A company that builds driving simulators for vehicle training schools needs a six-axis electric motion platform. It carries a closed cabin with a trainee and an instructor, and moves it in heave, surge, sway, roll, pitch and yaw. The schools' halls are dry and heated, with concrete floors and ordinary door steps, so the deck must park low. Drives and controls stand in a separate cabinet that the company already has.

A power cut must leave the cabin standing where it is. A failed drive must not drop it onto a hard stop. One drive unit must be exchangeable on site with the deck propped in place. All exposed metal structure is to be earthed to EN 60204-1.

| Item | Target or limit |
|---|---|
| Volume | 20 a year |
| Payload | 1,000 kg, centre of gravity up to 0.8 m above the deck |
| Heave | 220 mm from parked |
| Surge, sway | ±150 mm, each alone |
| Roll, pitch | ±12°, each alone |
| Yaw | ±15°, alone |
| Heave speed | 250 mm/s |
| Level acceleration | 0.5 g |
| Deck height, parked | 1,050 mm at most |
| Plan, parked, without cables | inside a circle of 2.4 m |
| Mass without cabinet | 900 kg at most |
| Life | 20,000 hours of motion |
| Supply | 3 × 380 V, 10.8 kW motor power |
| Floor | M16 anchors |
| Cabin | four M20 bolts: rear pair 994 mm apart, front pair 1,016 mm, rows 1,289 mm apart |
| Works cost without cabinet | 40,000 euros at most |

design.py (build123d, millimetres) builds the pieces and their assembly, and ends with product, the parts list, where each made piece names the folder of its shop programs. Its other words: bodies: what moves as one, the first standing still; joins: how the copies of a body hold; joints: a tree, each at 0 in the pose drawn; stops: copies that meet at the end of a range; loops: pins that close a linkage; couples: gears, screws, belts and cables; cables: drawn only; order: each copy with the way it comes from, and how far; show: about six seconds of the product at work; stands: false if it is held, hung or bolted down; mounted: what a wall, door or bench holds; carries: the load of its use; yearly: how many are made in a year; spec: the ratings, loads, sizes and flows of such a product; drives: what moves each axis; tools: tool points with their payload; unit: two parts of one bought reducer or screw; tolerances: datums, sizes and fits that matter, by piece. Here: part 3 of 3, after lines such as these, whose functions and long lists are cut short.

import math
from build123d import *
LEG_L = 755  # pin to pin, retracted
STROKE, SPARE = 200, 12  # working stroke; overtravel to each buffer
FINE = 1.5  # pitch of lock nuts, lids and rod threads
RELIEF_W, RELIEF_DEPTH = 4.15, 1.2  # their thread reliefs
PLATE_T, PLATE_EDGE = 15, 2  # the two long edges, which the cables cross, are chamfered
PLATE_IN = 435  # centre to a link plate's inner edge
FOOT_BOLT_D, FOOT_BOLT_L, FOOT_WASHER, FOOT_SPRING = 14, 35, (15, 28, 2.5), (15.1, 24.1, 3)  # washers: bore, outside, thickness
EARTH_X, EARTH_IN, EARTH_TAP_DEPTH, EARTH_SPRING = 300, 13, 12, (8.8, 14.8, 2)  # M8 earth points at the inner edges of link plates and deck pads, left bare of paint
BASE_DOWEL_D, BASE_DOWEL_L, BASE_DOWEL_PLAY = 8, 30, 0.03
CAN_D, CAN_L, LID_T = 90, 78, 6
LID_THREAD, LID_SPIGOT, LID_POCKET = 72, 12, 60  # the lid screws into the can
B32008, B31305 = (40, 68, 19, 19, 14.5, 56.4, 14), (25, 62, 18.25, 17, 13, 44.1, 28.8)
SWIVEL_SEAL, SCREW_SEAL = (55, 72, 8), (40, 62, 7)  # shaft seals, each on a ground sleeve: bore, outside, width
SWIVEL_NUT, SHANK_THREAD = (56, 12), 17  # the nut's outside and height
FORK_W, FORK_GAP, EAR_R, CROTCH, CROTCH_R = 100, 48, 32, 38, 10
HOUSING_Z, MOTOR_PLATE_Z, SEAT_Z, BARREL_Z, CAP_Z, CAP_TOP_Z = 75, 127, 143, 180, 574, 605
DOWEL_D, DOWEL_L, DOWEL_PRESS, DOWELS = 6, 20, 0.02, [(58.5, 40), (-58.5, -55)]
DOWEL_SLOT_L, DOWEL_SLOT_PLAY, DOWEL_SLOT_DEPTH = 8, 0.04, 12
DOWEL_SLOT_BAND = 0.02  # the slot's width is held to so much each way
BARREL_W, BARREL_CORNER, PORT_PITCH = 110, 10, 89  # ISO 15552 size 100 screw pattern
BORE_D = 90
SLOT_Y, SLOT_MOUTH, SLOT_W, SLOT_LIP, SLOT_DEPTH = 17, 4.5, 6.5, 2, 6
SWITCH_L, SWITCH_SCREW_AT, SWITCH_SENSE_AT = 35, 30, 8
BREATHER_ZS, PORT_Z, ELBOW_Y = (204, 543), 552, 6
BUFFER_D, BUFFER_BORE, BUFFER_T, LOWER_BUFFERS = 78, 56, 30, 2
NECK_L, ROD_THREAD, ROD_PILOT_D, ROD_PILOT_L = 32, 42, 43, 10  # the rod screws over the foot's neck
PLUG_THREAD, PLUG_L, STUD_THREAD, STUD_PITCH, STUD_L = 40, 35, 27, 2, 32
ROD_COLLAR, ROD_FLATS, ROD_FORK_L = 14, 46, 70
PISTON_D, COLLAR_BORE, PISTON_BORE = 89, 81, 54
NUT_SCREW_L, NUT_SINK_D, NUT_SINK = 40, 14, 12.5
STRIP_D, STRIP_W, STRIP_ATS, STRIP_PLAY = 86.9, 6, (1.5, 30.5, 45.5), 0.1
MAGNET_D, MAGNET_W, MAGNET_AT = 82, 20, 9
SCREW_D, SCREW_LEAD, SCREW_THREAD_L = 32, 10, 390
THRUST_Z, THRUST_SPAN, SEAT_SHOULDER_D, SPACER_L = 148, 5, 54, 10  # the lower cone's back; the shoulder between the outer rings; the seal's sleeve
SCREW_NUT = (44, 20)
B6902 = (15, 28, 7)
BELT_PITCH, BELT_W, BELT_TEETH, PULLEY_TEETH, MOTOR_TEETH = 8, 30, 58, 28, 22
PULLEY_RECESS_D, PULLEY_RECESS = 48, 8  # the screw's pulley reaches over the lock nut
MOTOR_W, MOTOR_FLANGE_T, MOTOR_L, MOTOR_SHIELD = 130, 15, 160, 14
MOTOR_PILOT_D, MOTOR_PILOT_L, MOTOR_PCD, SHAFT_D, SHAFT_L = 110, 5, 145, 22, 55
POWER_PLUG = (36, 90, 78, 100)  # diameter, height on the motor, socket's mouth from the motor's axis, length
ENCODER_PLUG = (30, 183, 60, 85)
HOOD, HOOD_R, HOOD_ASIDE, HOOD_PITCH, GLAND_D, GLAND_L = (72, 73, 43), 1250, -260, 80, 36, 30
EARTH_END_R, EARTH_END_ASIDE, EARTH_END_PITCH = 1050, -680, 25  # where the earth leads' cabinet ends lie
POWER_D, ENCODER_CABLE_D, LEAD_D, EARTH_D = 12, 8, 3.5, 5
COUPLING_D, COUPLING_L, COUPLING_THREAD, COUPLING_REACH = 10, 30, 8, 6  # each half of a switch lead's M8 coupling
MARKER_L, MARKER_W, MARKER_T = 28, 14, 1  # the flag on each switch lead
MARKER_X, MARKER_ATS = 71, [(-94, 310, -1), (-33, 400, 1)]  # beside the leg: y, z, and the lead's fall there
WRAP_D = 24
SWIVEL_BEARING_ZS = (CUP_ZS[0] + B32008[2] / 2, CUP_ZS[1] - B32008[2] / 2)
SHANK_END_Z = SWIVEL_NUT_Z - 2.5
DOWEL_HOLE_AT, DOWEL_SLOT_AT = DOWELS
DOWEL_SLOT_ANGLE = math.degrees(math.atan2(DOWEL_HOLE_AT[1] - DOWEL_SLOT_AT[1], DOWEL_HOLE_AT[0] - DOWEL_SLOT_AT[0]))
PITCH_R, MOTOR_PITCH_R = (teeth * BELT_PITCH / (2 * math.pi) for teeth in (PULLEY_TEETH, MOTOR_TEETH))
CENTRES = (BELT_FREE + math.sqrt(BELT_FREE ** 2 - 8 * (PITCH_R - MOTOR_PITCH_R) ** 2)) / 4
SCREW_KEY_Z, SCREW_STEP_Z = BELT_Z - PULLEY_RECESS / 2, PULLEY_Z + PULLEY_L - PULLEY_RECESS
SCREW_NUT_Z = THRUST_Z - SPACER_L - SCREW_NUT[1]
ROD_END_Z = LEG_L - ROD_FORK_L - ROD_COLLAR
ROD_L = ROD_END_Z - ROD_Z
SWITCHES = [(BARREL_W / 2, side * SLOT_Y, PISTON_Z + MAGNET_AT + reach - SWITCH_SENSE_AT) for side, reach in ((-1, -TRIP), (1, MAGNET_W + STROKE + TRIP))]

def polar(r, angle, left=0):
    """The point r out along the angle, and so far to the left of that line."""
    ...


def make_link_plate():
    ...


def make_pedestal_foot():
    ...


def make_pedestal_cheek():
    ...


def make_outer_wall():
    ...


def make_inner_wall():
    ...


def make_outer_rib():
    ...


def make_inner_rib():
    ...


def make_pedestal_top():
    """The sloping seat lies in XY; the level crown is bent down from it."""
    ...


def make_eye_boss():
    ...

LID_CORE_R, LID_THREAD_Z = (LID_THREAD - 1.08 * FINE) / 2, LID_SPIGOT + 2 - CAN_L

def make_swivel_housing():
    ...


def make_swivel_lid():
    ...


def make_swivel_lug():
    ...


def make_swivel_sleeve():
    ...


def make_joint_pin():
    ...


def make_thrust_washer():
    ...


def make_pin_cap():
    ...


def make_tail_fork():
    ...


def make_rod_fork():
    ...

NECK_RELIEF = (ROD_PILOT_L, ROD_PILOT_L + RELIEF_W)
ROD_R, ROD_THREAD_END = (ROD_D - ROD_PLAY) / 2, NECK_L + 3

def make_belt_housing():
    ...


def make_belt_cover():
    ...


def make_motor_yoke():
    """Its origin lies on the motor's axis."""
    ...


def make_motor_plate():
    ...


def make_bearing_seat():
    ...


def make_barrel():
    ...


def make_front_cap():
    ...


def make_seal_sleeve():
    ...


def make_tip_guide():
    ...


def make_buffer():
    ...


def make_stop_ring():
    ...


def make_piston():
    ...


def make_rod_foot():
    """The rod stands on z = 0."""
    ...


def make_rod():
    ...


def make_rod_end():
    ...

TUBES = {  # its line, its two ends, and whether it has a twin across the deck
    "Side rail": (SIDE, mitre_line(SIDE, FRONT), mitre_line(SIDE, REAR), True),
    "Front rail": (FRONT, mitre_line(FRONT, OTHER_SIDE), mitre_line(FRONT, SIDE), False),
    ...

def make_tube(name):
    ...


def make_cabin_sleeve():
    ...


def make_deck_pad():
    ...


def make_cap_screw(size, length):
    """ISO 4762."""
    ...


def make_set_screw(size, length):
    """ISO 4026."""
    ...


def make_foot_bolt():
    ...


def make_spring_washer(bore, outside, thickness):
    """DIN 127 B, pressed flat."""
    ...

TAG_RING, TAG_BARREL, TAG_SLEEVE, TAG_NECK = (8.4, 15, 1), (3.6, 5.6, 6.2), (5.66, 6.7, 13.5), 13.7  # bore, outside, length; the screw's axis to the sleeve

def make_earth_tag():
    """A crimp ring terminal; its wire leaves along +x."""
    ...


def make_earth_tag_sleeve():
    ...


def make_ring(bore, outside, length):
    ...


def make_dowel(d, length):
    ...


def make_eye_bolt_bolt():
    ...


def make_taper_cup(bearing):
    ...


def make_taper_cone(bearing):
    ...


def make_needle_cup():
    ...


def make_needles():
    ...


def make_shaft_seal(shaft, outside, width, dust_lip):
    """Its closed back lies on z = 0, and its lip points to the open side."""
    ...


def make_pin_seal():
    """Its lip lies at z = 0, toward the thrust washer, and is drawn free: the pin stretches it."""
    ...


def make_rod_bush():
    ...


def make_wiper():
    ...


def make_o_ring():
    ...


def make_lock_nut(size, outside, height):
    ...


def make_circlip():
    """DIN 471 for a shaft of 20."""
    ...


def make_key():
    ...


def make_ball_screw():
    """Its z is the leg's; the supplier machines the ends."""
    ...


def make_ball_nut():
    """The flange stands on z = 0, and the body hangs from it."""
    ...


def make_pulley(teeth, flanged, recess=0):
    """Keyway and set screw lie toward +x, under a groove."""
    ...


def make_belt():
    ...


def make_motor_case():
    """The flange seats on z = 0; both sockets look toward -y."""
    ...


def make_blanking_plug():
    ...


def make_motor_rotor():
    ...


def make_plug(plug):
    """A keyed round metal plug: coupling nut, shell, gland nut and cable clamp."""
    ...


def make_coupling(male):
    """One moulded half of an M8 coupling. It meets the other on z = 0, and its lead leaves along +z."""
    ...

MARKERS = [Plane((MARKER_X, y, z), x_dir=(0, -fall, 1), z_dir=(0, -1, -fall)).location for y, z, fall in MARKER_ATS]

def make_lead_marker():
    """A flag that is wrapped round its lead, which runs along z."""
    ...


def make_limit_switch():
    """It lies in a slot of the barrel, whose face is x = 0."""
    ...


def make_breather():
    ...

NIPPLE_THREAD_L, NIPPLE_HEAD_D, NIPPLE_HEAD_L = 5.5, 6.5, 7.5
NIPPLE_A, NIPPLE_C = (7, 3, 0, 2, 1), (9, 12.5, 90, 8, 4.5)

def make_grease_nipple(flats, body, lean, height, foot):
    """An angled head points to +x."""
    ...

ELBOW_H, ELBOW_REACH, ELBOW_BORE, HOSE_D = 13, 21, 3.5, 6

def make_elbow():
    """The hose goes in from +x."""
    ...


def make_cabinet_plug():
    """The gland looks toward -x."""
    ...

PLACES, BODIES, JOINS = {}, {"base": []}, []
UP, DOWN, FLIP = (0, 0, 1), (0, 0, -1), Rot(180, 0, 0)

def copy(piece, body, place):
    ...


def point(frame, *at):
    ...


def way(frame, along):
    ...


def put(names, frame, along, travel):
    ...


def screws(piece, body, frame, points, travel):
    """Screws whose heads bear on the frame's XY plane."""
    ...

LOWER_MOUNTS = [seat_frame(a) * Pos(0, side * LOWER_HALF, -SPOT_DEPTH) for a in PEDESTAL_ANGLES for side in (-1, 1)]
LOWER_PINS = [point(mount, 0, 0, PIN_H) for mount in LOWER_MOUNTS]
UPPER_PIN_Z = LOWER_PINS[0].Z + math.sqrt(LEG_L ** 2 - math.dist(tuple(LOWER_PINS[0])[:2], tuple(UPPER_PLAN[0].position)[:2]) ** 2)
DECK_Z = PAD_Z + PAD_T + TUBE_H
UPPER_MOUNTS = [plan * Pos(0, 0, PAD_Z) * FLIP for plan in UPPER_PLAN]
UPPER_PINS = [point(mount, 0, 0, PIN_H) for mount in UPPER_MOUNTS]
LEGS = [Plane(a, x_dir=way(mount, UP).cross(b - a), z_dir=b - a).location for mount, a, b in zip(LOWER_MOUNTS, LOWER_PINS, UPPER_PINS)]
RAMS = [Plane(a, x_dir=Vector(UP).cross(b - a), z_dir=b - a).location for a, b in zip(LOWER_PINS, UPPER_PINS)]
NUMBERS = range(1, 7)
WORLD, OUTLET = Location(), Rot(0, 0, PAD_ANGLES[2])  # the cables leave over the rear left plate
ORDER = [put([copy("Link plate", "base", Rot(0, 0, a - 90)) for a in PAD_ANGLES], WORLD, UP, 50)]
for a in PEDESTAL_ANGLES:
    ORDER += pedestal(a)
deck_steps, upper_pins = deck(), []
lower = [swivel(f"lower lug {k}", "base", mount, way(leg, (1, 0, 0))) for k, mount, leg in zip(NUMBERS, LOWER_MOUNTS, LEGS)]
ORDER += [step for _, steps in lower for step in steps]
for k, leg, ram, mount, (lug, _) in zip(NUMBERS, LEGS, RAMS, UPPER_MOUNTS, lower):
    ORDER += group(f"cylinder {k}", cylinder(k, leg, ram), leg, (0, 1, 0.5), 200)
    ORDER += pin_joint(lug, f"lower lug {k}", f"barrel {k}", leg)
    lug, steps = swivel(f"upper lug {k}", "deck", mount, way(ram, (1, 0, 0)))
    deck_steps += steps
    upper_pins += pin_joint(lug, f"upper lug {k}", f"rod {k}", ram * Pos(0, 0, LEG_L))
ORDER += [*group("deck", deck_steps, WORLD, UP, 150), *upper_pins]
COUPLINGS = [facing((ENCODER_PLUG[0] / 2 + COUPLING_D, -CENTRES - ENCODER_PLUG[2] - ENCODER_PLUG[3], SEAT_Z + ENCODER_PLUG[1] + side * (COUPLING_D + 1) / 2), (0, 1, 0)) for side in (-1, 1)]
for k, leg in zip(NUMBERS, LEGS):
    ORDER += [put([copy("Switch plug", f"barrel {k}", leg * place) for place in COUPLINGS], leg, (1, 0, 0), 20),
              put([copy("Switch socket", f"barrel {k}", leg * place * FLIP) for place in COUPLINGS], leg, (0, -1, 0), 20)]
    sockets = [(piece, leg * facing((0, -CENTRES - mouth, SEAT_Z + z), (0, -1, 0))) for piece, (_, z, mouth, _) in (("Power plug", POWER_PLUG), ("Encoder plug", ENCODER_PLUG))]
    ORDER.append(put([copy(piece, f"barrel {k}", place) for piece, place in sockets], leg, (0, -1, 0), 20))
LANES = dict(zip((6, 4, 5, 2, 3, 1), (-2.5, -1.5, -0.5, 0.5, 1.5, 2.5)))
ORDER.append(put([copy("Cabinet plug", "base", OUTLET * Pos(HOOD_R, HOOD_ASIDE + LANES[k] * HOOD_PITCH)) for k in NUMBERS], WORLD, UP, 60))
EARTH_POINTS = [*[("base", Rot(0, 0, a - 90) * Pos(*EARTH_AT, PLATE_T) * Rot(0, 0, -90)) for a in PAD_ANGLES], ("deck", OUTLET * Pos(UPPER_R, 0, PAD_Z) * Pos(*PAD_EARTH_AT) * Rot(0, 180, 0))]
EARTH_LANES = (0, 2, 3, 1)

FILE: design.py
EARTH_ENDS = [OUTLET * Pos(EARTH_END_R, EARTH_END_ASIDE - lane * EARTH_END_PITCH, (TAG_SLEEVE[1] - TAG_BARREL[1]) / 2) * Rot(0, 0, 180) for lane in EARTH_LANES]
for (body, place), end in zip(EARTH_POINTS, EARTH_ENDS):
    ORDER += [put([copy("Earth tag", on, tag), copy("Earth tag sleeve", on, tag)], tag, UP, 20) for on, tag in ((body, place), ("base", end))]
    ORDER += [screws(piece, body, place * Pos(0, 0, TAG_RING[2] + z), [(0, 0)], 30) for piece, z in (("Earth spring washer", 0), ("Earth screw", EARTH_SPRING[2]))]


def copies(piece, shape):
    return [place * shape for place in PLACES[piece]]


def strokes(surge=0, sway=0, heave=0, roll=0, pitch=0, yaw=0):
    """The six strokes that hold the deck in a pose, measured from mid-height."""
    centre = Pos(0, 0, UPPER_PIN_Z)
    pose = Pos(surge, sway, heave + 0.63 * STROKE) * centre * Rot(roll, pitch, yaw) * centre.inverse()
    return {f"leg {k}.slide": round((point(pose, *b) - a).length - LEG_L, 1) for k, a, b in zip(NUMBERS, LOWER_PINS, UPPER_PINS)}


# ================================================================ cables
# Supply: 3 x 380 V and earth to the cabinet, which is left out. It holds an isolator with a 32 A breaker and a type B residual-current device, six servo drives (5 A, 15 A peak), each behind a 10 A breaker and with
# its braking resistor, a fused 24 V 10 A supply and the motion controller. Its stop button, and the gate switch of the fence that keeps people from the legs,
# drop the drives' contactor and all brakes. Each cylinder has one keyed cabinet plug (40 A) with four cables:
#   motor, 380 V, 5 A, 12.5 A peak, and earth, from its drive; brake, 24 V 0.8 A, from the drive's brake output: cable 4 x 1.5 + 2 x 0.75 to the power plug (23 A)
#   encoder, 5 V 0.2 A, and the winding's thermal protector, to the drive's feedback input: screened cable 3 x 2 x 0.25 to the encoder plug
#   two limit switches, 24 V 10 mA, to the drive's limit inputs, which latch: one two-core lead each, with an M8 coupling beside the encoder plug
# Each link plate and the deck has its own earth lead, 6 mm2, to the cabinet's earth bar; the other two deck pads' earth points are for the cabin.
LOOM = [(-5, 0), (5.5, -2), (4, 4.5), (8, 4)]  # how a cylinder's four cables lie side by side
LOOM_PITCH, ON_FLOOR = 28, POWER_D / 2 + 1
ON_PLATE = PLATE_T + ON_FLOOR
SLACK_BOW = [(105, -750, ON_PLATE), (210, -665, ON_PLATE), (250, -530, ON_PLATE), (225, -420, ON_PLATE), (150, -280, ON_FLOOR)]
SLACK_LOOP = [(175, -865, ON_PLATE), (90, -920, ON_FLOOR), (15, -840, ON_FLOOR), (5, -670, ON_PLATE), (30, -420, ON_PLATE), (0, -280, ON_FLOOR)]
SLACK_OUT = {1: [(810, 140), (950, 115), (1090, 165), (1190, 145), (1185, 60), (1080, 45), (1005, 20), (1010, -60)], 6: [(810, -140), (860, -260), (820, -410), (840, -550), (930, -600), (1010, -530)]}
EARTH_SLACK = [[(80, 330), (120, 40)], [(-330, -170), (-100, -330)], [(330, -290)], [(200, -230), (90, -300), (20, -220), (110, -150)]]
COIL_R, COIL_X, COIL_TURNS = 20, 58, 5


def cable(d, finish, points):
    """Points are (body, place, direction); one without a direction runs smoothly between its neighbours, and level where a thin lead lies on the floor."""
    def smooth(k):
        before, at, after = [p[1] for p in points[k - 1:k + 2]]
        x, y, z = (at - before).normalized() + (after - at).normalized()
        return Vector(x, y, z if at.Z > EARTH_D else 0).normalized()

    return {"d": d, "finish": finish, "through": [[body, at, along[0] if along else smooth(k)] for k, (body, at, *along) in enumerate(points)]}


def loom(k):
    """The way of one cylinder's cables over base and floor: where they lie bare, where they are wrapped, and the gland of its cabinet plug."""
    lane, right = LANES[k], Rot(0, 0, 120)
    if k in SLACK_OUT:
        slack, wrapped = [point(OUTLET, *SLACK_OUT[k][0], 5 * ON_FLOOR)], [point(OUTLET, x, y, ON_FLOOR) for x, y in SLACK_OUT[k][1:]]
    else:
        slack = {2: [Vector(p) for p in SLACK_BOW], 3: [Vector(p) for p in SLACK_LOOP], 4: [point(right, *p) for p in SLACK_BOW], 5: [point(right, *p) for p in SLACK_LOOP]}[k]
        wrapped = [point(OUTLET, r, lane * pitch, z) for r, pitch, z in ((60, 3 * LOOM_PITCH, ON_FLOOR), (280, LOOM_PITCH, ON_FLOOR), (PLATE_IN - 15, LOOM_PITCH, ON_PLATE), (670, LOOM_PITCH, ON_PLATE), (830, LOOM_PITCH, ON_FLOOR))]
    lead_in, gland = [point(OUTLET, HOOD_R - GLAND_L - back, HOOD_ASIDE + lane * HOOD_PITCH, HOOD[2] / 2) for back in (70, 0)]
    return slack, [*[p + Vector(0, 0, (WRAP_D - POWER_D) / 2) for p in wrapped], lead_in], gland


def leads(k):
    leg, barrel, (slack, wrapped, gland) = LEGS[k - 1], f"barrel {k}", loom(k)
    line = [*slack, *wrapped, gland]
    power, encoder = [(0, -CENTRES - mouth - length, SEAT_Z + z) for _, z, mouth, length in (POWER_PLUG, ENCODER_PLUG)]
    on_leg = lambda at, *along: (barrel, point(leg, *at), *[way(leg, a).normalized() for a in along])
    starts = [[on_leg(power, (0, -1, 0))], [on_leg(encoder, (0, -1, 0))]]
    through = lambda place, z, along: on_leg(point(place, 0, 0, z), way(place, along))
    runs = []
    for (x, y, z), marker, coupling in zip(SWITCHES, MARKERS, COUPLINGS):  # out of the slot, past the motor, and on beside the encoder's cable
        runs.append(cable(LEAD_D, "grey plastic", [on_leg((x - 2, y, z), DOWN), on_leg((x + 9, y, z - 25), (0.7, 0, -0.7)), on_leg((MARKER_X + 4, y - 28, z - 48)),
                                                   *[through(marker, side * MARKER_W / 2, UP) for side in (-1, 1)], on_leg((MOTOR_W / 2 + 8, -CENTRES - 35, coupling.position.Z - 10)), through(coupling, COUPLING_L, DOWN)]))
        starts.append([through(coupling, -COUPLING_L, DOWN)])
    for d, finish, start, (left, up) in zip((POWER_D, ENCODER_CABLE_D, LEAD_D, LEAD_D), ("black rubber", "black rubber", "grey plastic", "grey plastic"), starts, LOOM):
        aside = [Vector(UP).cross(b - a).normalized() for a, b in zip([line[0], *line[:-1]], [*line[1:], line[-1]])]
        laid = [("base", p + side * left + Vector(0, 0, up)) for p, side in zip(line, aside)]
        runs.append(cable(d, finish, [*start, *laid[:-1], (*laid[-1], way(OUTLET, (1, 0, 0)))]))
    wrap = cable(WRAP_D, "black plastic", [("base", slack[-1], DOWN), *[("base", p) for p in wrapped], ("base", gland, DOWN)])
    return [*runs, {**wrap, "through": wrap["through"][1:-1]}]  # the wrap leaves the slack loop and the gland bare


def vent_hose(k):
    """A coiled hose lets the hollow rod breathe into the barrel."""
    leg, ram, rod = LEGS[k - 1], RAMS[k - 1], f"rod {k}"
    y, z = -ROD_FLATS / 2 - ELBOW_H, ROD_END_Z + ROD_COLLAR / 2
    quarters = range(-4 * COIL_TURNS - 1, 1)
    coil = [(rod, point(ram, COIL_X - COIL_R * math.sin(q * math.pi / 2), y + q * (HOSE_D + 1) / 4, z - COIL_R + COIL_R * math.cos(q * math.pi / 2)),
             way(ram, (-math.cos(q * math.pi / 2), 0, -math.sin(q * math.pi / 2)))) for q in quarters]
    return cable(HOSE_D, "clear", [(f"barrel {k}", point(leg, BARREL_W / 2 + ELBOW_H, ELBOW_Y, PORT_Z + ELBOW_REACH), way(leg, UP)), *coil, (rod, point(ram, ELBOW_REACH, y, z), way(ram, (-1, 0, 0)))])


def earth_lead(n):
    """From an earth point through the open middle, and out beside the looms."""
    (body, tag), end, lane, low = EARTH_POINTS[n], EARTH_ENDS[n], EARTH_LANES[n] * (EARTH_D + 2), EARTH_D / 2 + 1
    sleeve, aside = (TAG_NECK + TAG_SLEEVE[2], 0, TAG_BARREL[1] / 2), -3 * LOOM_PITCH - EARTH_D - lane
    over = [(300, aside - 20, low), (PLATE_IN - 15, aside, PLATE_T + low), (620, aside, PLATE_T + low), (700 - lane, aside - 50, PLATE_T + low), (730 - lane, -300, low), (740 - lane, -600, low)]
    start = [(body, point(tag, *sleeve), way(tag, (1, 0, 0))), *[(body, point(tag, 70, 0, 60), Vector(DOWN))] * (body == "deck")]
    laid = [("base", point(OUTLET, *p)) for p in (*[(x, y, low) for x, y in EARTH_SLACK[n]], *over)]
    return cable(EARTH_D, "#8fa82e plastic", [*start, *laid, ("base", point(end, *sleeve), way(end, (-1, 0, 0)))])


if __name__ == "__main__":
    assembly = Compound(children=[
        *copies("Link plate", make_link_plate()),  # Link plate
        *copies("Base dowel", make_dowel(BASE_DOWEL_D, BASE_DOWEL_L)),  # Base dowel
        *copies("Pedestal foot", make_pedestal_foot()),  # Pedestal foot
        *copies("Pedestal cheek", make_pedestal_cheek()),  # Pedestal cheek
        *copies("Outer wall", make_outer_wall()),  # Outer wall
        *copies("Inner wall", make_inner_wall()),  # Inner wall
        *copies("Outer rib", make_outer_rib()),  # Outer rib
        *copies("Inner rib", make_inner_rib()),  # Inner rib
        *copies("Pedestal top", make_pedestal_top()),  # Pedestal top
        *copies("Eye boss", make_eye_boss()),  # Eye boss
        *copies("Foot washer", make_ring(*FOOT_WASHER)),  # Foot washer
        *copies("Foot spring washer", make_spring_washer(*FOOT_SPRING)),  # Foot spring washer
        *copies("Foot bolt", make_foot_bolt()),  # Foot bolt
        *copies("Eye bolt", make_eye_bolt_bolt()),  # Eye bolt
        *copies("Swivel housing", make_swivel_housing()),  # Swivel housing
        *copies("Swivel lug", make_swivel_lug()),  # Swivel lug
        *copies("Swivel lid", make_swivel_lid()),  # Swivel lid
        *copies("Swivel bearing cup", make_taper_cup(B32008)),  # Swivel bearing cup
        *copies("Swivel bearing cone", make_taper_cone(B32008)),  # Swivel bearing cone
        *copies("Swivel lock nut", make_lock_nut(B32008[0], *SWIVEL_NUT)),  # Swivel lock nut
        *copies("Swivel sleeve", make_swivel_sleeve()),  # Swivel sleeve
        *copies("Swivel seal", make_shaft_seal(*SWIVEL_SEAL, False)),  # Swivel seal
        *copies("Flange screw", make_cap_screw(10, 25)),  # Flange screw
        *copies("Joint pin", make_joint_pin()),  # Joint pin
        *copies("Pin set screw", make_set_screw(8, 16)),  # Pin set screw
        *copies("Thrust washer", make_thrust_washer()),  # Thrust washer
        *copies("Needle cup", make_needle_cup()),  # Needle cup
        *copies("Needles", make_needles()),  # Needles
        *copies("Pin seal", make_pin_seal()),  # Pin seal
        *copies("Pin cap", make_pin_cap()),  # Pin cap
        *copies("Pin cap screw", make_cap_screw(4, 12)),  # Pin cap screw
        *copies("Tail fork", make_tail_fork()),  # Tail fork
        *copies("Long bolt", make_cap_screw(10, 100)),  # Long bolt
        *copies("Belt housing", make_belt_housing()),  # Belt housing
        *copies("Housing screw", make_cap_screw(6, 55)),  # Housing screw
        *copies("Belt cover", make_belt_cover()),  # Belt cover
        *copies("Cover screw", make_cap_screw(4, 8)),  # Cover screw
        *copies("Dowel", make_dowel(DOWEL_D, DOWEL_L)),  # Dowel
        *copies("Pulley bearing inner", make_ring(B6902[0], 19.2, B6902[2])),  # Pulley bearing inner
        *copies("Pulley bearing outer", make_ring(19.4, *B6902[1:])),  # Pulley bearing outer
        *copies("Pulley", make_pulley(PULLEY_TEETH, True, PULLEY_RECESS)),  # Pulley
        *copies("Motor pulley", make_pulley(MOTOR_TEETH, False)),  # Motor pulley
        *copies("Pulley set screw", make_set_screw(5, 10)),  # Pulley set screw
        *copies("Key", make_key()),  # Key
        *copies("Belt", make_belt()),  # Belt
        *copies("Motor plate", make_motor_plate()),  # Motor plate
        *copies("Plate screw", make_cap_screw(6, 20)),  # Plate screw
        *copies("Motor case", make_motor_case()),  # Motor case
        *copies("Motor rotor", make_motor_rotor()),  # Motor rotor
        *copies("Blanking plug", make_blanking_plug()),  # Blanking plug
        *copies("Motor screw", make_cap_screw(8, 30)),  # Motor screw
        *copies("Motor yoke", make_motor_yoke()),  # Motor yoke
        *copies("Tension screw", make_cap_screw(5, 30)),  # Tension screw
        *copies("Power plug", make_plug(POWER_PLUG)),  # Power plug
        *copies("Encoder plug", make_plug(ENCODER_PLUG)),  # Encoder plug
        *copies("Bearing seat", make_bearing_seat()),  # Bearing seat
        *copies("Seat screw", make_cap_screw(10, 45)),  # Seat screw
        *copies("Thrust bearing cup", make_taper_cup(B31305)),  # Thrust bearing cup
        *copies("Thrust bearing cone", make_taper_cone(B31305)),  # Thrust bearing cone
        *copies("Shaft seal", make_shaft_seal(*SCREW_SEAL, True)),  # Shaft seal
        *copies("Seal sleeve", make_seal_sleeve()),  # Seal sleeve
        *copies("Screw lock nut", make_lock_nut(B31305[0], *SCREW_NUT)),  # Screw lock nut
        *copies("Ball screw", make_ball_screw()),  # Ball screw
        *copies("Ball nut", make_ball_nut()),  # Ball nut
        *copies("Nut screw", make_cap_screw(8, NUT_SCREW_L)),  # Nut screw
        *copies("Tip guide", make_tip_guide()),  # Tip guide
        *copies("Circlip", make_circlip()),  # Circlip
        *copies("Piston", make_piston()),  # Piston
        *copies("Rod foot", make_rod_foot()),  # Rod foot
        *copies("Piston set screw", make_set_screw(5, 5)),  # Piston set screw
        *copies("Guide strip", make_ring(STRIP_D, BORE_D - STRIP_PLAY, STRIP_W - 0.2)),  # Guide strip
        *copies("Magnet strip", make_ring(MAGNET_D, PISTON_D - 1, MAGNET_W - 0.2)),  # Magnet strip
        *copies("Buffer", make_buffer()),  # Buffer
        *copies("Stop ring", make_stop_ring()),  # Stop ring
        *copies("O-ring", make_o_ring()),  # O-ring
        *copies("Barrel", make_barrel()),  # Barrel
        *copies("Limit switch", make_limit_switch()),  # Limit switch
        *copies("Switch screw", make_set_screw(2.5, SLOT_DEPTH)),  # Switch screw
        *copies("Switch plug", make_coupling(True)),  # Switch plug
        *copies("Switch socket", make_coupling(False)),  # Switch socket
        *copies("Lead marker", make_lead_marker()),  # Lead marker
        *copies("Breather", make_breather()),  # Breather
        *copies("Grease nipple", make_grease_nipple(*NIPPLE_A)),  # Grease nipple
        *copies("Nut nipple", make_grease_nipple(*NIPPLE_C)),  # Nut nipple
        *copies("Hose elbow", make_elbow()),  # Hose elbow
        *copies("Front cap", make_front_cap()),  # Front cap
        *copies("Cap screw", make_cap_screw(10, 40)),  # Cap screw
        *copies("Rod bush", make_rod_bush()),  # Rod bush
        *copies("Wiper", make_wiper()),  # Wiper
        *copies("Rod", make_rod()),  # Rod
        *copies("Rod set screw", make_set_screw(5, 5)),  # Rod set screw
        *copies("Rod end", make_rod_end()),  # Rod end
        *copies("Rod fork", make_rod_fork()),  # Rod fork
        *copies("Fork set screw", make_set_screw(8, 16)),  # Fork set screw
        *copies("Side rail", make_tube("Side rail")),  # Side rail
        *copies("Front rail", make_tube("Front rail")),  # Front rail
        *copies("Rear rail", make_tube("Rear rail")),  # Rear rail
        *copies("Diagonal", make_tube("Diagonal")),  # Diagonal
        *copies("Chord", make_tube("Chord")),  # Chord
        *copies("Cross bar", make_tube("Cross bar")),  # Cross bar
        *copies("Rear pad bar", make_tube("Rear pad bar")),  # Rear pad bar
        *copies("Spine", make_tube("Spine")),  # Spine
        *copies("Spoke", make_tube("Spoke")),  # Spoke
        *copies("Rear brace", make_tube("Rear brace")),  # Rear brace
        *copies("Front brace", make_tube("Front brace")),  # Front brace
        *copies("Rear strut", make_tube("Rear strut")),  # Rear strut
        *copies("Front strut", make_tube("Front strut")),  # Front strut
        *copies("Front pad bar", make_tube("Front pad bar")),  # Front pad bar
        *copies("Deck pad", make_deck_pad()),  # Deck pad
        *copies("Cabin sleeve", make_cabin_sleeve()),  # Cabin sleeve
        *copies("Cabinet plug", make_cabinet_plug()),  # Cabinet plug
        *copies("Earth tag", make_earth_tag()),  # Earth tag
        *copies("Earth tag sleeve", make_earth_tag_sleeve()),  # Earth tag sleeve
        *copies("Earth spring washer", make_spring_washer(*EARTH_SPRING)),  # Earth spring washer
        *copies("Earth screw", make_cap_screw(8, 12)),  # Earth screw
    ])


def made(name, material, finish, *threads):
    return {name: {"folder": name.lower().replace(" ", "_"), "material": material, "finish": finish, **({"threads": list(threads)} if threads else {})}}


def unit(name, material, finish, grams, *threads, **more):
    return {"bought": name, "material": material, "finish": finish, "grams": grams, **({"threads": list(threads)} if threads else {}), **more}


def thread(male, size, pitch, start, end):
    start, end = [p if isinstance(p, tuple) else (0, 0, p) for p in (start, end)]
    return {"male": male, "d": size, "pitch": pitch, "from": start, "to": end}


def pulley_thread(pitch_r, recess=0):
    return thread(False, 5, 0.8, (SHAFT_D / 2 + 2.8, 0, -recess / 2), (pitch_r - 4.3, 0, -recess / 2))


def socket_thread(male, plug):
    diameter, z, mouth, _ = plug
    return thread(True, diameter - 8, 1.4, (0, -mouth, z), (0, -mouth - 10, z)) if male else thread(False, diameter - 8, 1.4, 0, 10)


S235, S355, C45, ALUMINIUM = "mild steel S235", "structural steel S355", "steel C45", "aluminium 6061-T6"
BLACK, OLIVE, BROWN, OXIDE = "#1d1d20 paint", "#434d2c paint", "#563d2e paint", "blackened steel"
MOTOR = "AC servo motor 130 flange, 380 V 1.8 kW, 11.46 N m at 1500 rpm, 3000 rpm at most, with thermal protector, 24 V 16 N m brake and absolute encoder"
BALL_SCREW = f"ball screw and nut {SCREW_D} x {SCREW_LEAD}, thread {SCREW_THREAD_L} long, ends machined, grease port in the flange's rim, 47.1 kN, 119.7 kN static"
SWIVEL_BEARING, THRUST_BEARING = "single-row tapered roller bearing 40 x 68 x 19, 52.8 kN (32008)", "single-row tapered roller bearing 25 x 62 x 18.25, steep angle, 38 kN (31305)"
NEEDLE_BEARING = "caged needle bearing in a drawn cup, 25 x 32 x 20, 32.5 kN static (HK2520)"
RING_TERMINAL = "crimp ring terminal M8, yellow, 4-6 mm2"

product = {
    "name": "Six-axis electric motion platform",
    "yearly": 20,
    "pieces": {
        **{k: v for name in ("Link plate", "Pedestal foot", "Pedestal cheek", "Outer wall", "Inner wall", "Outer rib", "Inner rib", "Pedestal top", "Eye boss", "Motor plate") for k, v in made(name, S235, BLACK).items()},
        **{k: v for name in (*TUBES, "Deck pad", "Cabin sleeve") for k, v in made(name, S235, OLIVE).items()},
        **made("Swivel housing", C45, OXIDE, thread(False, LID_THREAD, FINE, -CAN_L, LID_THREAD_Z)),
        **made("Swivel lug", "alloy steel 42CrMo4", OXIDE, thread(True, B32008[0], FINE, SHANK_END_Z, SHANK_END_Z + SHANK_THREAD)),
        **made("Swivel lid", ALUMINIUM, "aluminium", thread(True, LID_THREAD, FINE, RELIEF_W, LID_SPIGOT)),
        **made("Swivel sleeve", C45, "ground steel"),
        **made("Joint pin", "case-hardening steel 16MnCr5", "ground steel"),
        **made("Thrust washer", "phosphor bronze", "bronze"),
        **made("Pin cap", C45, OXIDE),
        **made("Tail fork", C45, OXIDE),
        **made("Belt housing", S235, BROWN),
        **made("Belt cover", "steel DC01", BROWN),
        **made("Motor yoke", S355, OXIDE),
        **made("Bearing seat", C45, OXIDE),
        **made("Seal sleeve", C45, "ground steel"),
        **made("Tip guide", "acetal (POM)", "white plastic"),
        **made("Piston", ALUMINIUM, "aluminium"),
        **made("Rod foot", C45, OXIDE, thread(True, ROD_THREAD, FINE, NECK_RELIEF[1], NECK_L)),
        **made("Buffer", "TPU", "#c9952c plastic"),
        **made("Stop ring", S355, OXIDE),
        **made("Barrel", "aluminium 6063-T6", "aluminium"),
        **made("Front cap", ALUMINIUM, "black"),
        **made("Rod", C45, "chrome", thread(False, ROD_THREAD, FINE, ROD_PILOT_L + 1, ROD_THREAD_END), thread(False, PLUG_THREAD, FINE, ROD_L - PLUG_L - 3, ROD_L)),
        **made("Rod end", C45, "chrome", thread(True, PLUG_THREAD, FINE, -PLUG_L, -RELIEF_W), thread(True, STUD_THREAD, STUD_PITCH, ROD_COLLAR + RELIEF_W, ROD_COLLAR + STUD_L)),
        **made("Rod fork", C45, OXIDE, thread(False, STUD_THREAD, STUD_PITCH, CROTCH, ROD_FORK_L)),
        **{name: {"bought": size, "finish": OXIDE} for name, size in {
            "Foot washer": "ISO7089 M14", "Foot bolt": "ISO4017 M14x35", "Flange screw": "ISO4762 M10x25", "Pin cap screw": "ISO4762 M4x12", "Long bolt": "ISO4762 M10x100",
            "Housing screw": "ISO4762 M6x55", "Plate screw": "ISO4762 M6x20", "Motor screw": "ISO4762 M8x30", "Tension screw": "ISO4762 M5x30", "Seat screw": "ISO4762 M10x45",
            "Nut screw": "ISO4762 M8x40", "Cap screw": "ISO4762 M10x40", "Pulley set screw": "ISO4026 M5x10", "Piston set screw": "ISO4026 M5x5", "Rod set screw": "ISO4026 M5x5",
            "Fork set screw": "ISO4026 M8x16", "Pin set screw": "ISO4026 M8x16", "Switch screw": "ISO4026 M2.5x6", "Cover screw": "ISO4762 M4x8"}.items()},
        "Earth screw": {"bought": "ISO4762 M8x12", "finish": "zinc steel"},
        "Foot spring washer": unit("spring lock washer M14, DIN 127 B, 14.2 x 24.1 x 3", "spring steel", OXIDE, 6.2),
        "Earth spring washer": unit("spring lock washer M8, DIN 127 B, 8.1 x 14.8 x 2", "spring steel", "zinc steel", 1.6),
        "Earth tag": unit(RING_TERMINAL, "copper, tinned", "tin", 2.2),
        "Earth tag sleeve": unit(RING_TERMINAL, "PVC", "yellow plastic", 0.2),
        "Dowel": {"bought": "ISO2338 6x20"},
        "Base dowel": {"bought": "ISO2338 8x30", "finish": OXIDE},
        "O-ring": {"bought": "ORING 85x2.5", "material": "rubber NBR"},
        "Pulley bearing inner": {"bought": "BEARING 6902"},
        "Pulley bearing outer": {"bought": "BEARING 6902"},
        "Eye bolt": unit("eye bolt DIN580 M20, 1200 kg, steel C15E, zinc-plated", "forged steel C15E", "zinc steel", 419, thread(True, 20, 2.5, -30, 0)),
        "Swivel bearing cup": unit(SWIVEL_BEARING, "bearing steel 100Cr6", "ground steel", 89),
        "Swivel bearing cone": unit(SWIVEL_BEARING, "bearing steel 100Cr6", "ground steel", 181),
        "Thrust bearing cup": unit(THRUST_BEARING, "bearing steel 100Cr6", "ground steel", 86),
        "Thrust bearing cone": unit(THRUST_BEARING, "bearing steel 100Cr6", "ground steel", 174),
        "Needle cup": unit(NEEDLE_BEARING, "case-hardened sheet steel", "bright steel", 18),
        "Needles": unit(NEEDLE_BEARING, "bearing steel 100Cr6", "bright steel", 15),
        "Pin seal": unit("sealing ring for needle bearings G 25 x 32 x 4, nbr", "rubber NBR", "black rubber", 2),
        "Rod bush": unit("wrapped composite bush 50 x 55 x 30", "mild steel strip with sintered bronze and PTFE lining", "tin-plated steel", 93),
        "Swivel lock nut": unit("self-locking bearing nut with nylon insert GUK 8, M40 x 1.5, 56 x 12, set with a socket from its end", "steel", "bright steel", 100, thread(False, B32008[0], FINE, 0, SWIVEL_NUT[1])),
        "Screw lock nut": unit("precision lock nut with three locking pins KMT 5, M25 x 1.5, 44 x 20, 130 kN static", "steel", "bright steel", 130, thread(False, B31305[0], FINE, 0, SCREW_NUT[1])),
        "Swivel seal": unit("rotary shaft seal 55 x 72 x 8, type A, nbr", "rubber", "black rubber", 31),
        "Shaft seal": unit("rotary shaft seal 40 x 62 x 7, type AS, nbr", "rubber", "black rubber", 27),
        "Wiper": unit("metal-cased rod wiper 50 x 60 x 7/10, nbr", "rubber NBR", "black rubber", 18),
        "Circlip": unit("shaft circlip DIN 471 20 x 1.2, groove 19 x 1.3", "spring steel", OXIDE, 1.3, flexible=True),
        "Key": unit("parallel key DIN6885 A 6 x 6 x 28, steel C45", C45, "bright steel", 7.6),
        "Pulley": unit("timing pulley HTD 8M, 28 teeth, 30 mm belt, two flanges, bore 22, keyway, recess 48 x 8", "steel", "bright steel", 850, pulley_thread(PITCH_R, PULLEY_RECESS)),
        "Motor pulley": unit("timing pulley HTD 8M, 22 teeth, 30 mm belt, no flanges, bore 22, keyway", "steel", "bright steel", 480, pulley_thread(MOTOR_PITCH_R)),
        "Belt": unit("timing belt round-tooth 8 mm, 30 wide, endless, 464 long, 58 teeth", "rubber", "black rubber", 77, flexible=True),
        "Ball screw": unit(BALL_SCREW, "bearing steel", "bright steel", 2740, thread(True, B31305[0], FINE, SCREW_STEP_Z, SCREW_NUT_Z + SCREW_NUT[1] + 3)),
        "Ball nut": unit(BALL_SCREW, "bearing steel", "grey steel", 935),
        "Guide strip": unit("piston guide tape 6 x 1.5, bronze-filled PTFE, cut from the roll", "PTFE", "#6b5a3c plastic", 8, flexible=True),
        "Magnet strip": unit("piston magnet strip 20 x 3, rubber-bonded ferrite", "rubber", "black rubber", 57),
        "Motor case": unit(MOTOR, "aluminium", "#141416 paint", 8600, socket_thread(True, POWER_PLUG), socket_thread(True, ENCODER_PLUG)),
        "Motor rotor": unit(MOTOR, "steel", "bright steel", 2900),
        "Blanking plug": unit("push-in blanking plug for a hole of 8, head 12", "PA6", "white plastic", 0.5),
        "Power plug": unit("keyed round motor plug MIL-DTL-5015 size 20, 7 pins, 500 V 23 A, with cable clamp", "aluminium", "grey steel", 110, socket_thread(False, POWER_PLUG)),
        "Encoder plug": unit("keyed round encoder plug MIL-DTL-5015 size 16, 9 pins, 5 V, with cable clamp", "aluminium", "grey steel", 70, socket_thread(False, ENCODER_PLUG)),
        "Limit switch": unit("magnetic slot switch 24 V 100 mA, normally closed, two-core lead", "PA6", "black plastic", 4, thread(False, 2.5, 0.45, (-SLOT_DEPTH, 0, SWITCH_SCREW_AT), (1, 0, SWITCH_SCREW_AT))),
        "Switch plug": unit("keyed moulded cable plug M8 A, 3 pins, 60 V 3 A", "PA6", "grey plastic", 5, thread(True, COUPLING_THREAD, 1, -COUPLING_REACH, 0)),
        "Switch socket": unit("keyed moulded cable socket M8 A, 3 pins, 60 V 3 A", "PA6", "grey plastic", 5, thread(False, COUPLING_THREAD, 1, 0, COUPLING_REACH + 1)),
        "Lead marker": unit("cable marker tag 28 x 14", "PVC", "yellow plastic", 0.7),
        "Breather": unit("sintered breather filter M10 x 1", "brass", "nickel", 12, thread(True, 10, 1, -7, 0)),
        "Grease nipple": unit("grease nipple M6, DIN 71412 A, straight", "zinc steel", "zinc steel", 3.1, thread(True, 6, 1, -NIPPLE_THREAD_L, 0)),
        "Nut nipple": unit("grease nipple M6, DIN 71412 C, 90 degrees", "zinc steel", "zinc steel", 8.3, thread(True, 6, 1, -NIPPLE_THREAD_L, 0)),
        "Hose elbow": unit("push-in elbow M6, 6 mm tube, swivelling, 10 bar", "brass", "nickel", 8, thread(True, 6, 1, -5, 0)),
        "Cabinet plug": unit("keyed heavy-duty modular plug, hood size 10 B, 500 V 40 A, with four-hole cable gland", "aluminium", "dark grey paint", 320),
    },
    "bodies": BODIES,
    "joins": JOINS,
    # Only the slides are driven, and the hinges follow them. Those of the pins list no range, though their forks can't turn all round: over all strokes a leg leans 6 to 42 degrees
    # from its lower swivel's axis and 5 to 65 from its upper one's, the swivels turn 48 each way and the rod twists 81
    "joints": [
        *[joint for k, mount, leg, ram in zip(NUMBERS, LOWER_MOUNTS, LEGS, RAMS) for joint in (
            {"name": f"lower swivel {k}", "type": "hinge", "on": "base", "moves": f"lower lug {k}", "at": leg.position, "axis": way(mount, UP)},
            {"name": f"lower pin {k}", "type": "hinge", "on": f"lower lug {k}", "moves": f"barrel {k}", "at": leg.position, "axis": way(leg, (1, 0, 0))},
            {"name": f"leg {k}", "type": "turn-slide", "on": f"barrel {k}", "moves": f"rod {k}", "at": point(leg, 0, 0, CAP_Z), "axis": way(leg, UP), "range": {"slide": [-SPARE, STROKE + SPARE]}},
            {"name": f"upper pin {k}", "type": "hinge", "on": f"rod {k}", "moves": f"upper lug {k}", "at": point(ram, 0, 0, LEG_L), "axis": way(ram, (1, 0, 0))},
            {"name": f"screw {k}", "type": "hinge", "on": f"barrel {k}", "moves": f"screw {k}", "at": point(leg, 0, 0, THRUST_Z), "axis": way(leg, UP)},
            {"name": f"motor {k}", "type": "hinge", "on": f"barrel {k}", "moves": f"rotor {k}", "at": point(leg, 0, -CENTRES, SEAT_Z), "axis": way(leg, UP)})],
        {"name": "upper swivel 1", "type": "hinge", "on": "upper lug 1", "moves": "deck", "at": UPPER_PINS[0], "axis": UP},
    ],
    "stops": [{"joint": f"leg {k}.slide", "at": end, "between": pair} for k in NUMBERS for end, pair in (
        (-SPARE, [f"Piston-{k}", f"Stop ring-{(LOWER_BUFFERS + 1) * k}"]), (STROKE + SPARE, [f"Rod foot-{k}", f"Buffer-{(LOWER_BUFFERS + 1) * k - LOWER_BUFFERS}"]))],
    "loops": [{"between": [f"upper lug {k}", "deck"], "at": point(UPPER_MOUNTS[k - 1], 0, 0, z), "axis": UP} for k in NUMBERS[1:] for z in SWIVEL_BEARING_ZS],

    "couples": [couple for k in NUMBERS for couple in (
        {"follows": f"screw {k}", "drive": f"leg {k}.slide", "ratio": -360 / SCREW_LEAD, "between": [f"Ball screw-{k}", f"Ball nut-{k}"], "unit": True},
        {"follows": f"motor {k}", "drive": f"screw {k}", "between": [f"Motor pulley-{k}", f"Pulley-{k}"], "belt": f"Belt-{k}"})],
    # 11.46 N m through 22 : 28 on a lead of 10 gives 8.1 kN after losses, up to 196 mm/s; the drives limit the peak to 2.5 times that and the speed to 1910 rpm,
    # where the motor's 1.8 kW still give 6.3 kN. The brake holds 12 kN. A leg carries 2.6 kN when level and 5.6 kN at most at rest;
    # at a mean of 3 kN, times 1.5 for reversing, the screw lasts 11,000 km, or 25,000 hours at half speed, and its thrust bearing (Y = 0.72) three times that.
    "drives": [{"joint": f"leg {k}.slide", "by": [f"Motor case-{k}", f"Motor rotor-{k}"], "rated": 8000, "peak": 20000, "speed": 250, "brake": True} for k in NUMBERS],
    "tools": [{"on": "Spine-1", "at": [0, 0, DECK_Z], "payload_kg": 1000}],
    "carries": [{"on": ["Chord-1", "Chord-2", "Cross bar-1", "Diagonal-1", "Diagonal-2"], "newtons": 9810}],
    "stands": False,  # anchored to the floor
    "mounted": ["Link plate-1", "Link plate-2", "Link plate-3"],
    "cables": [*[run for k in NUMBERS for run in (*leads(k), vent_hose(k))], *[earth_lead(n) for n in range(len(EARTH_POINTS))]],
    "tolerances": {"Belt housing": {"general": "ISO 2768-mK", "features": [
        {"at": Vector(*DOWEL_SLOT_AT, MOTOR_PLATE_Z - HOUSING_Z - DOWEL_SLOT_DEPTH / 2) + polar(DOWEL_SLOT_L / 2, DOWEL_SLOT_ANGLE), "size": [-DOWEL_SLOT_BAND, DOWEL_SLOT_BAND]}]}},
    "order": ORDER,
    "show": [{"move": strokes(**pose), "seconds": 1.5} for pose in ({"heave": 110}, {"roll": 9, "sway": -40}, {"pitch": -9, "surge": 50}, {"yaw": 15})],
    "spec": {"grams": 750000, "volts": 380, "watts": 10800,
             "flows": [{"of": "air", "bar": 0.1, "bore": 2, "in": point(LEGS[0], BARREL_W / 2 + ELBOW_H, ELBOW_Y, PORT_Z + ELBOW_REACH - 2), "out": point(LEGS[0], -BARREL_W / 2 - 4, 0, BREATHER_ZS[1])}]},
}
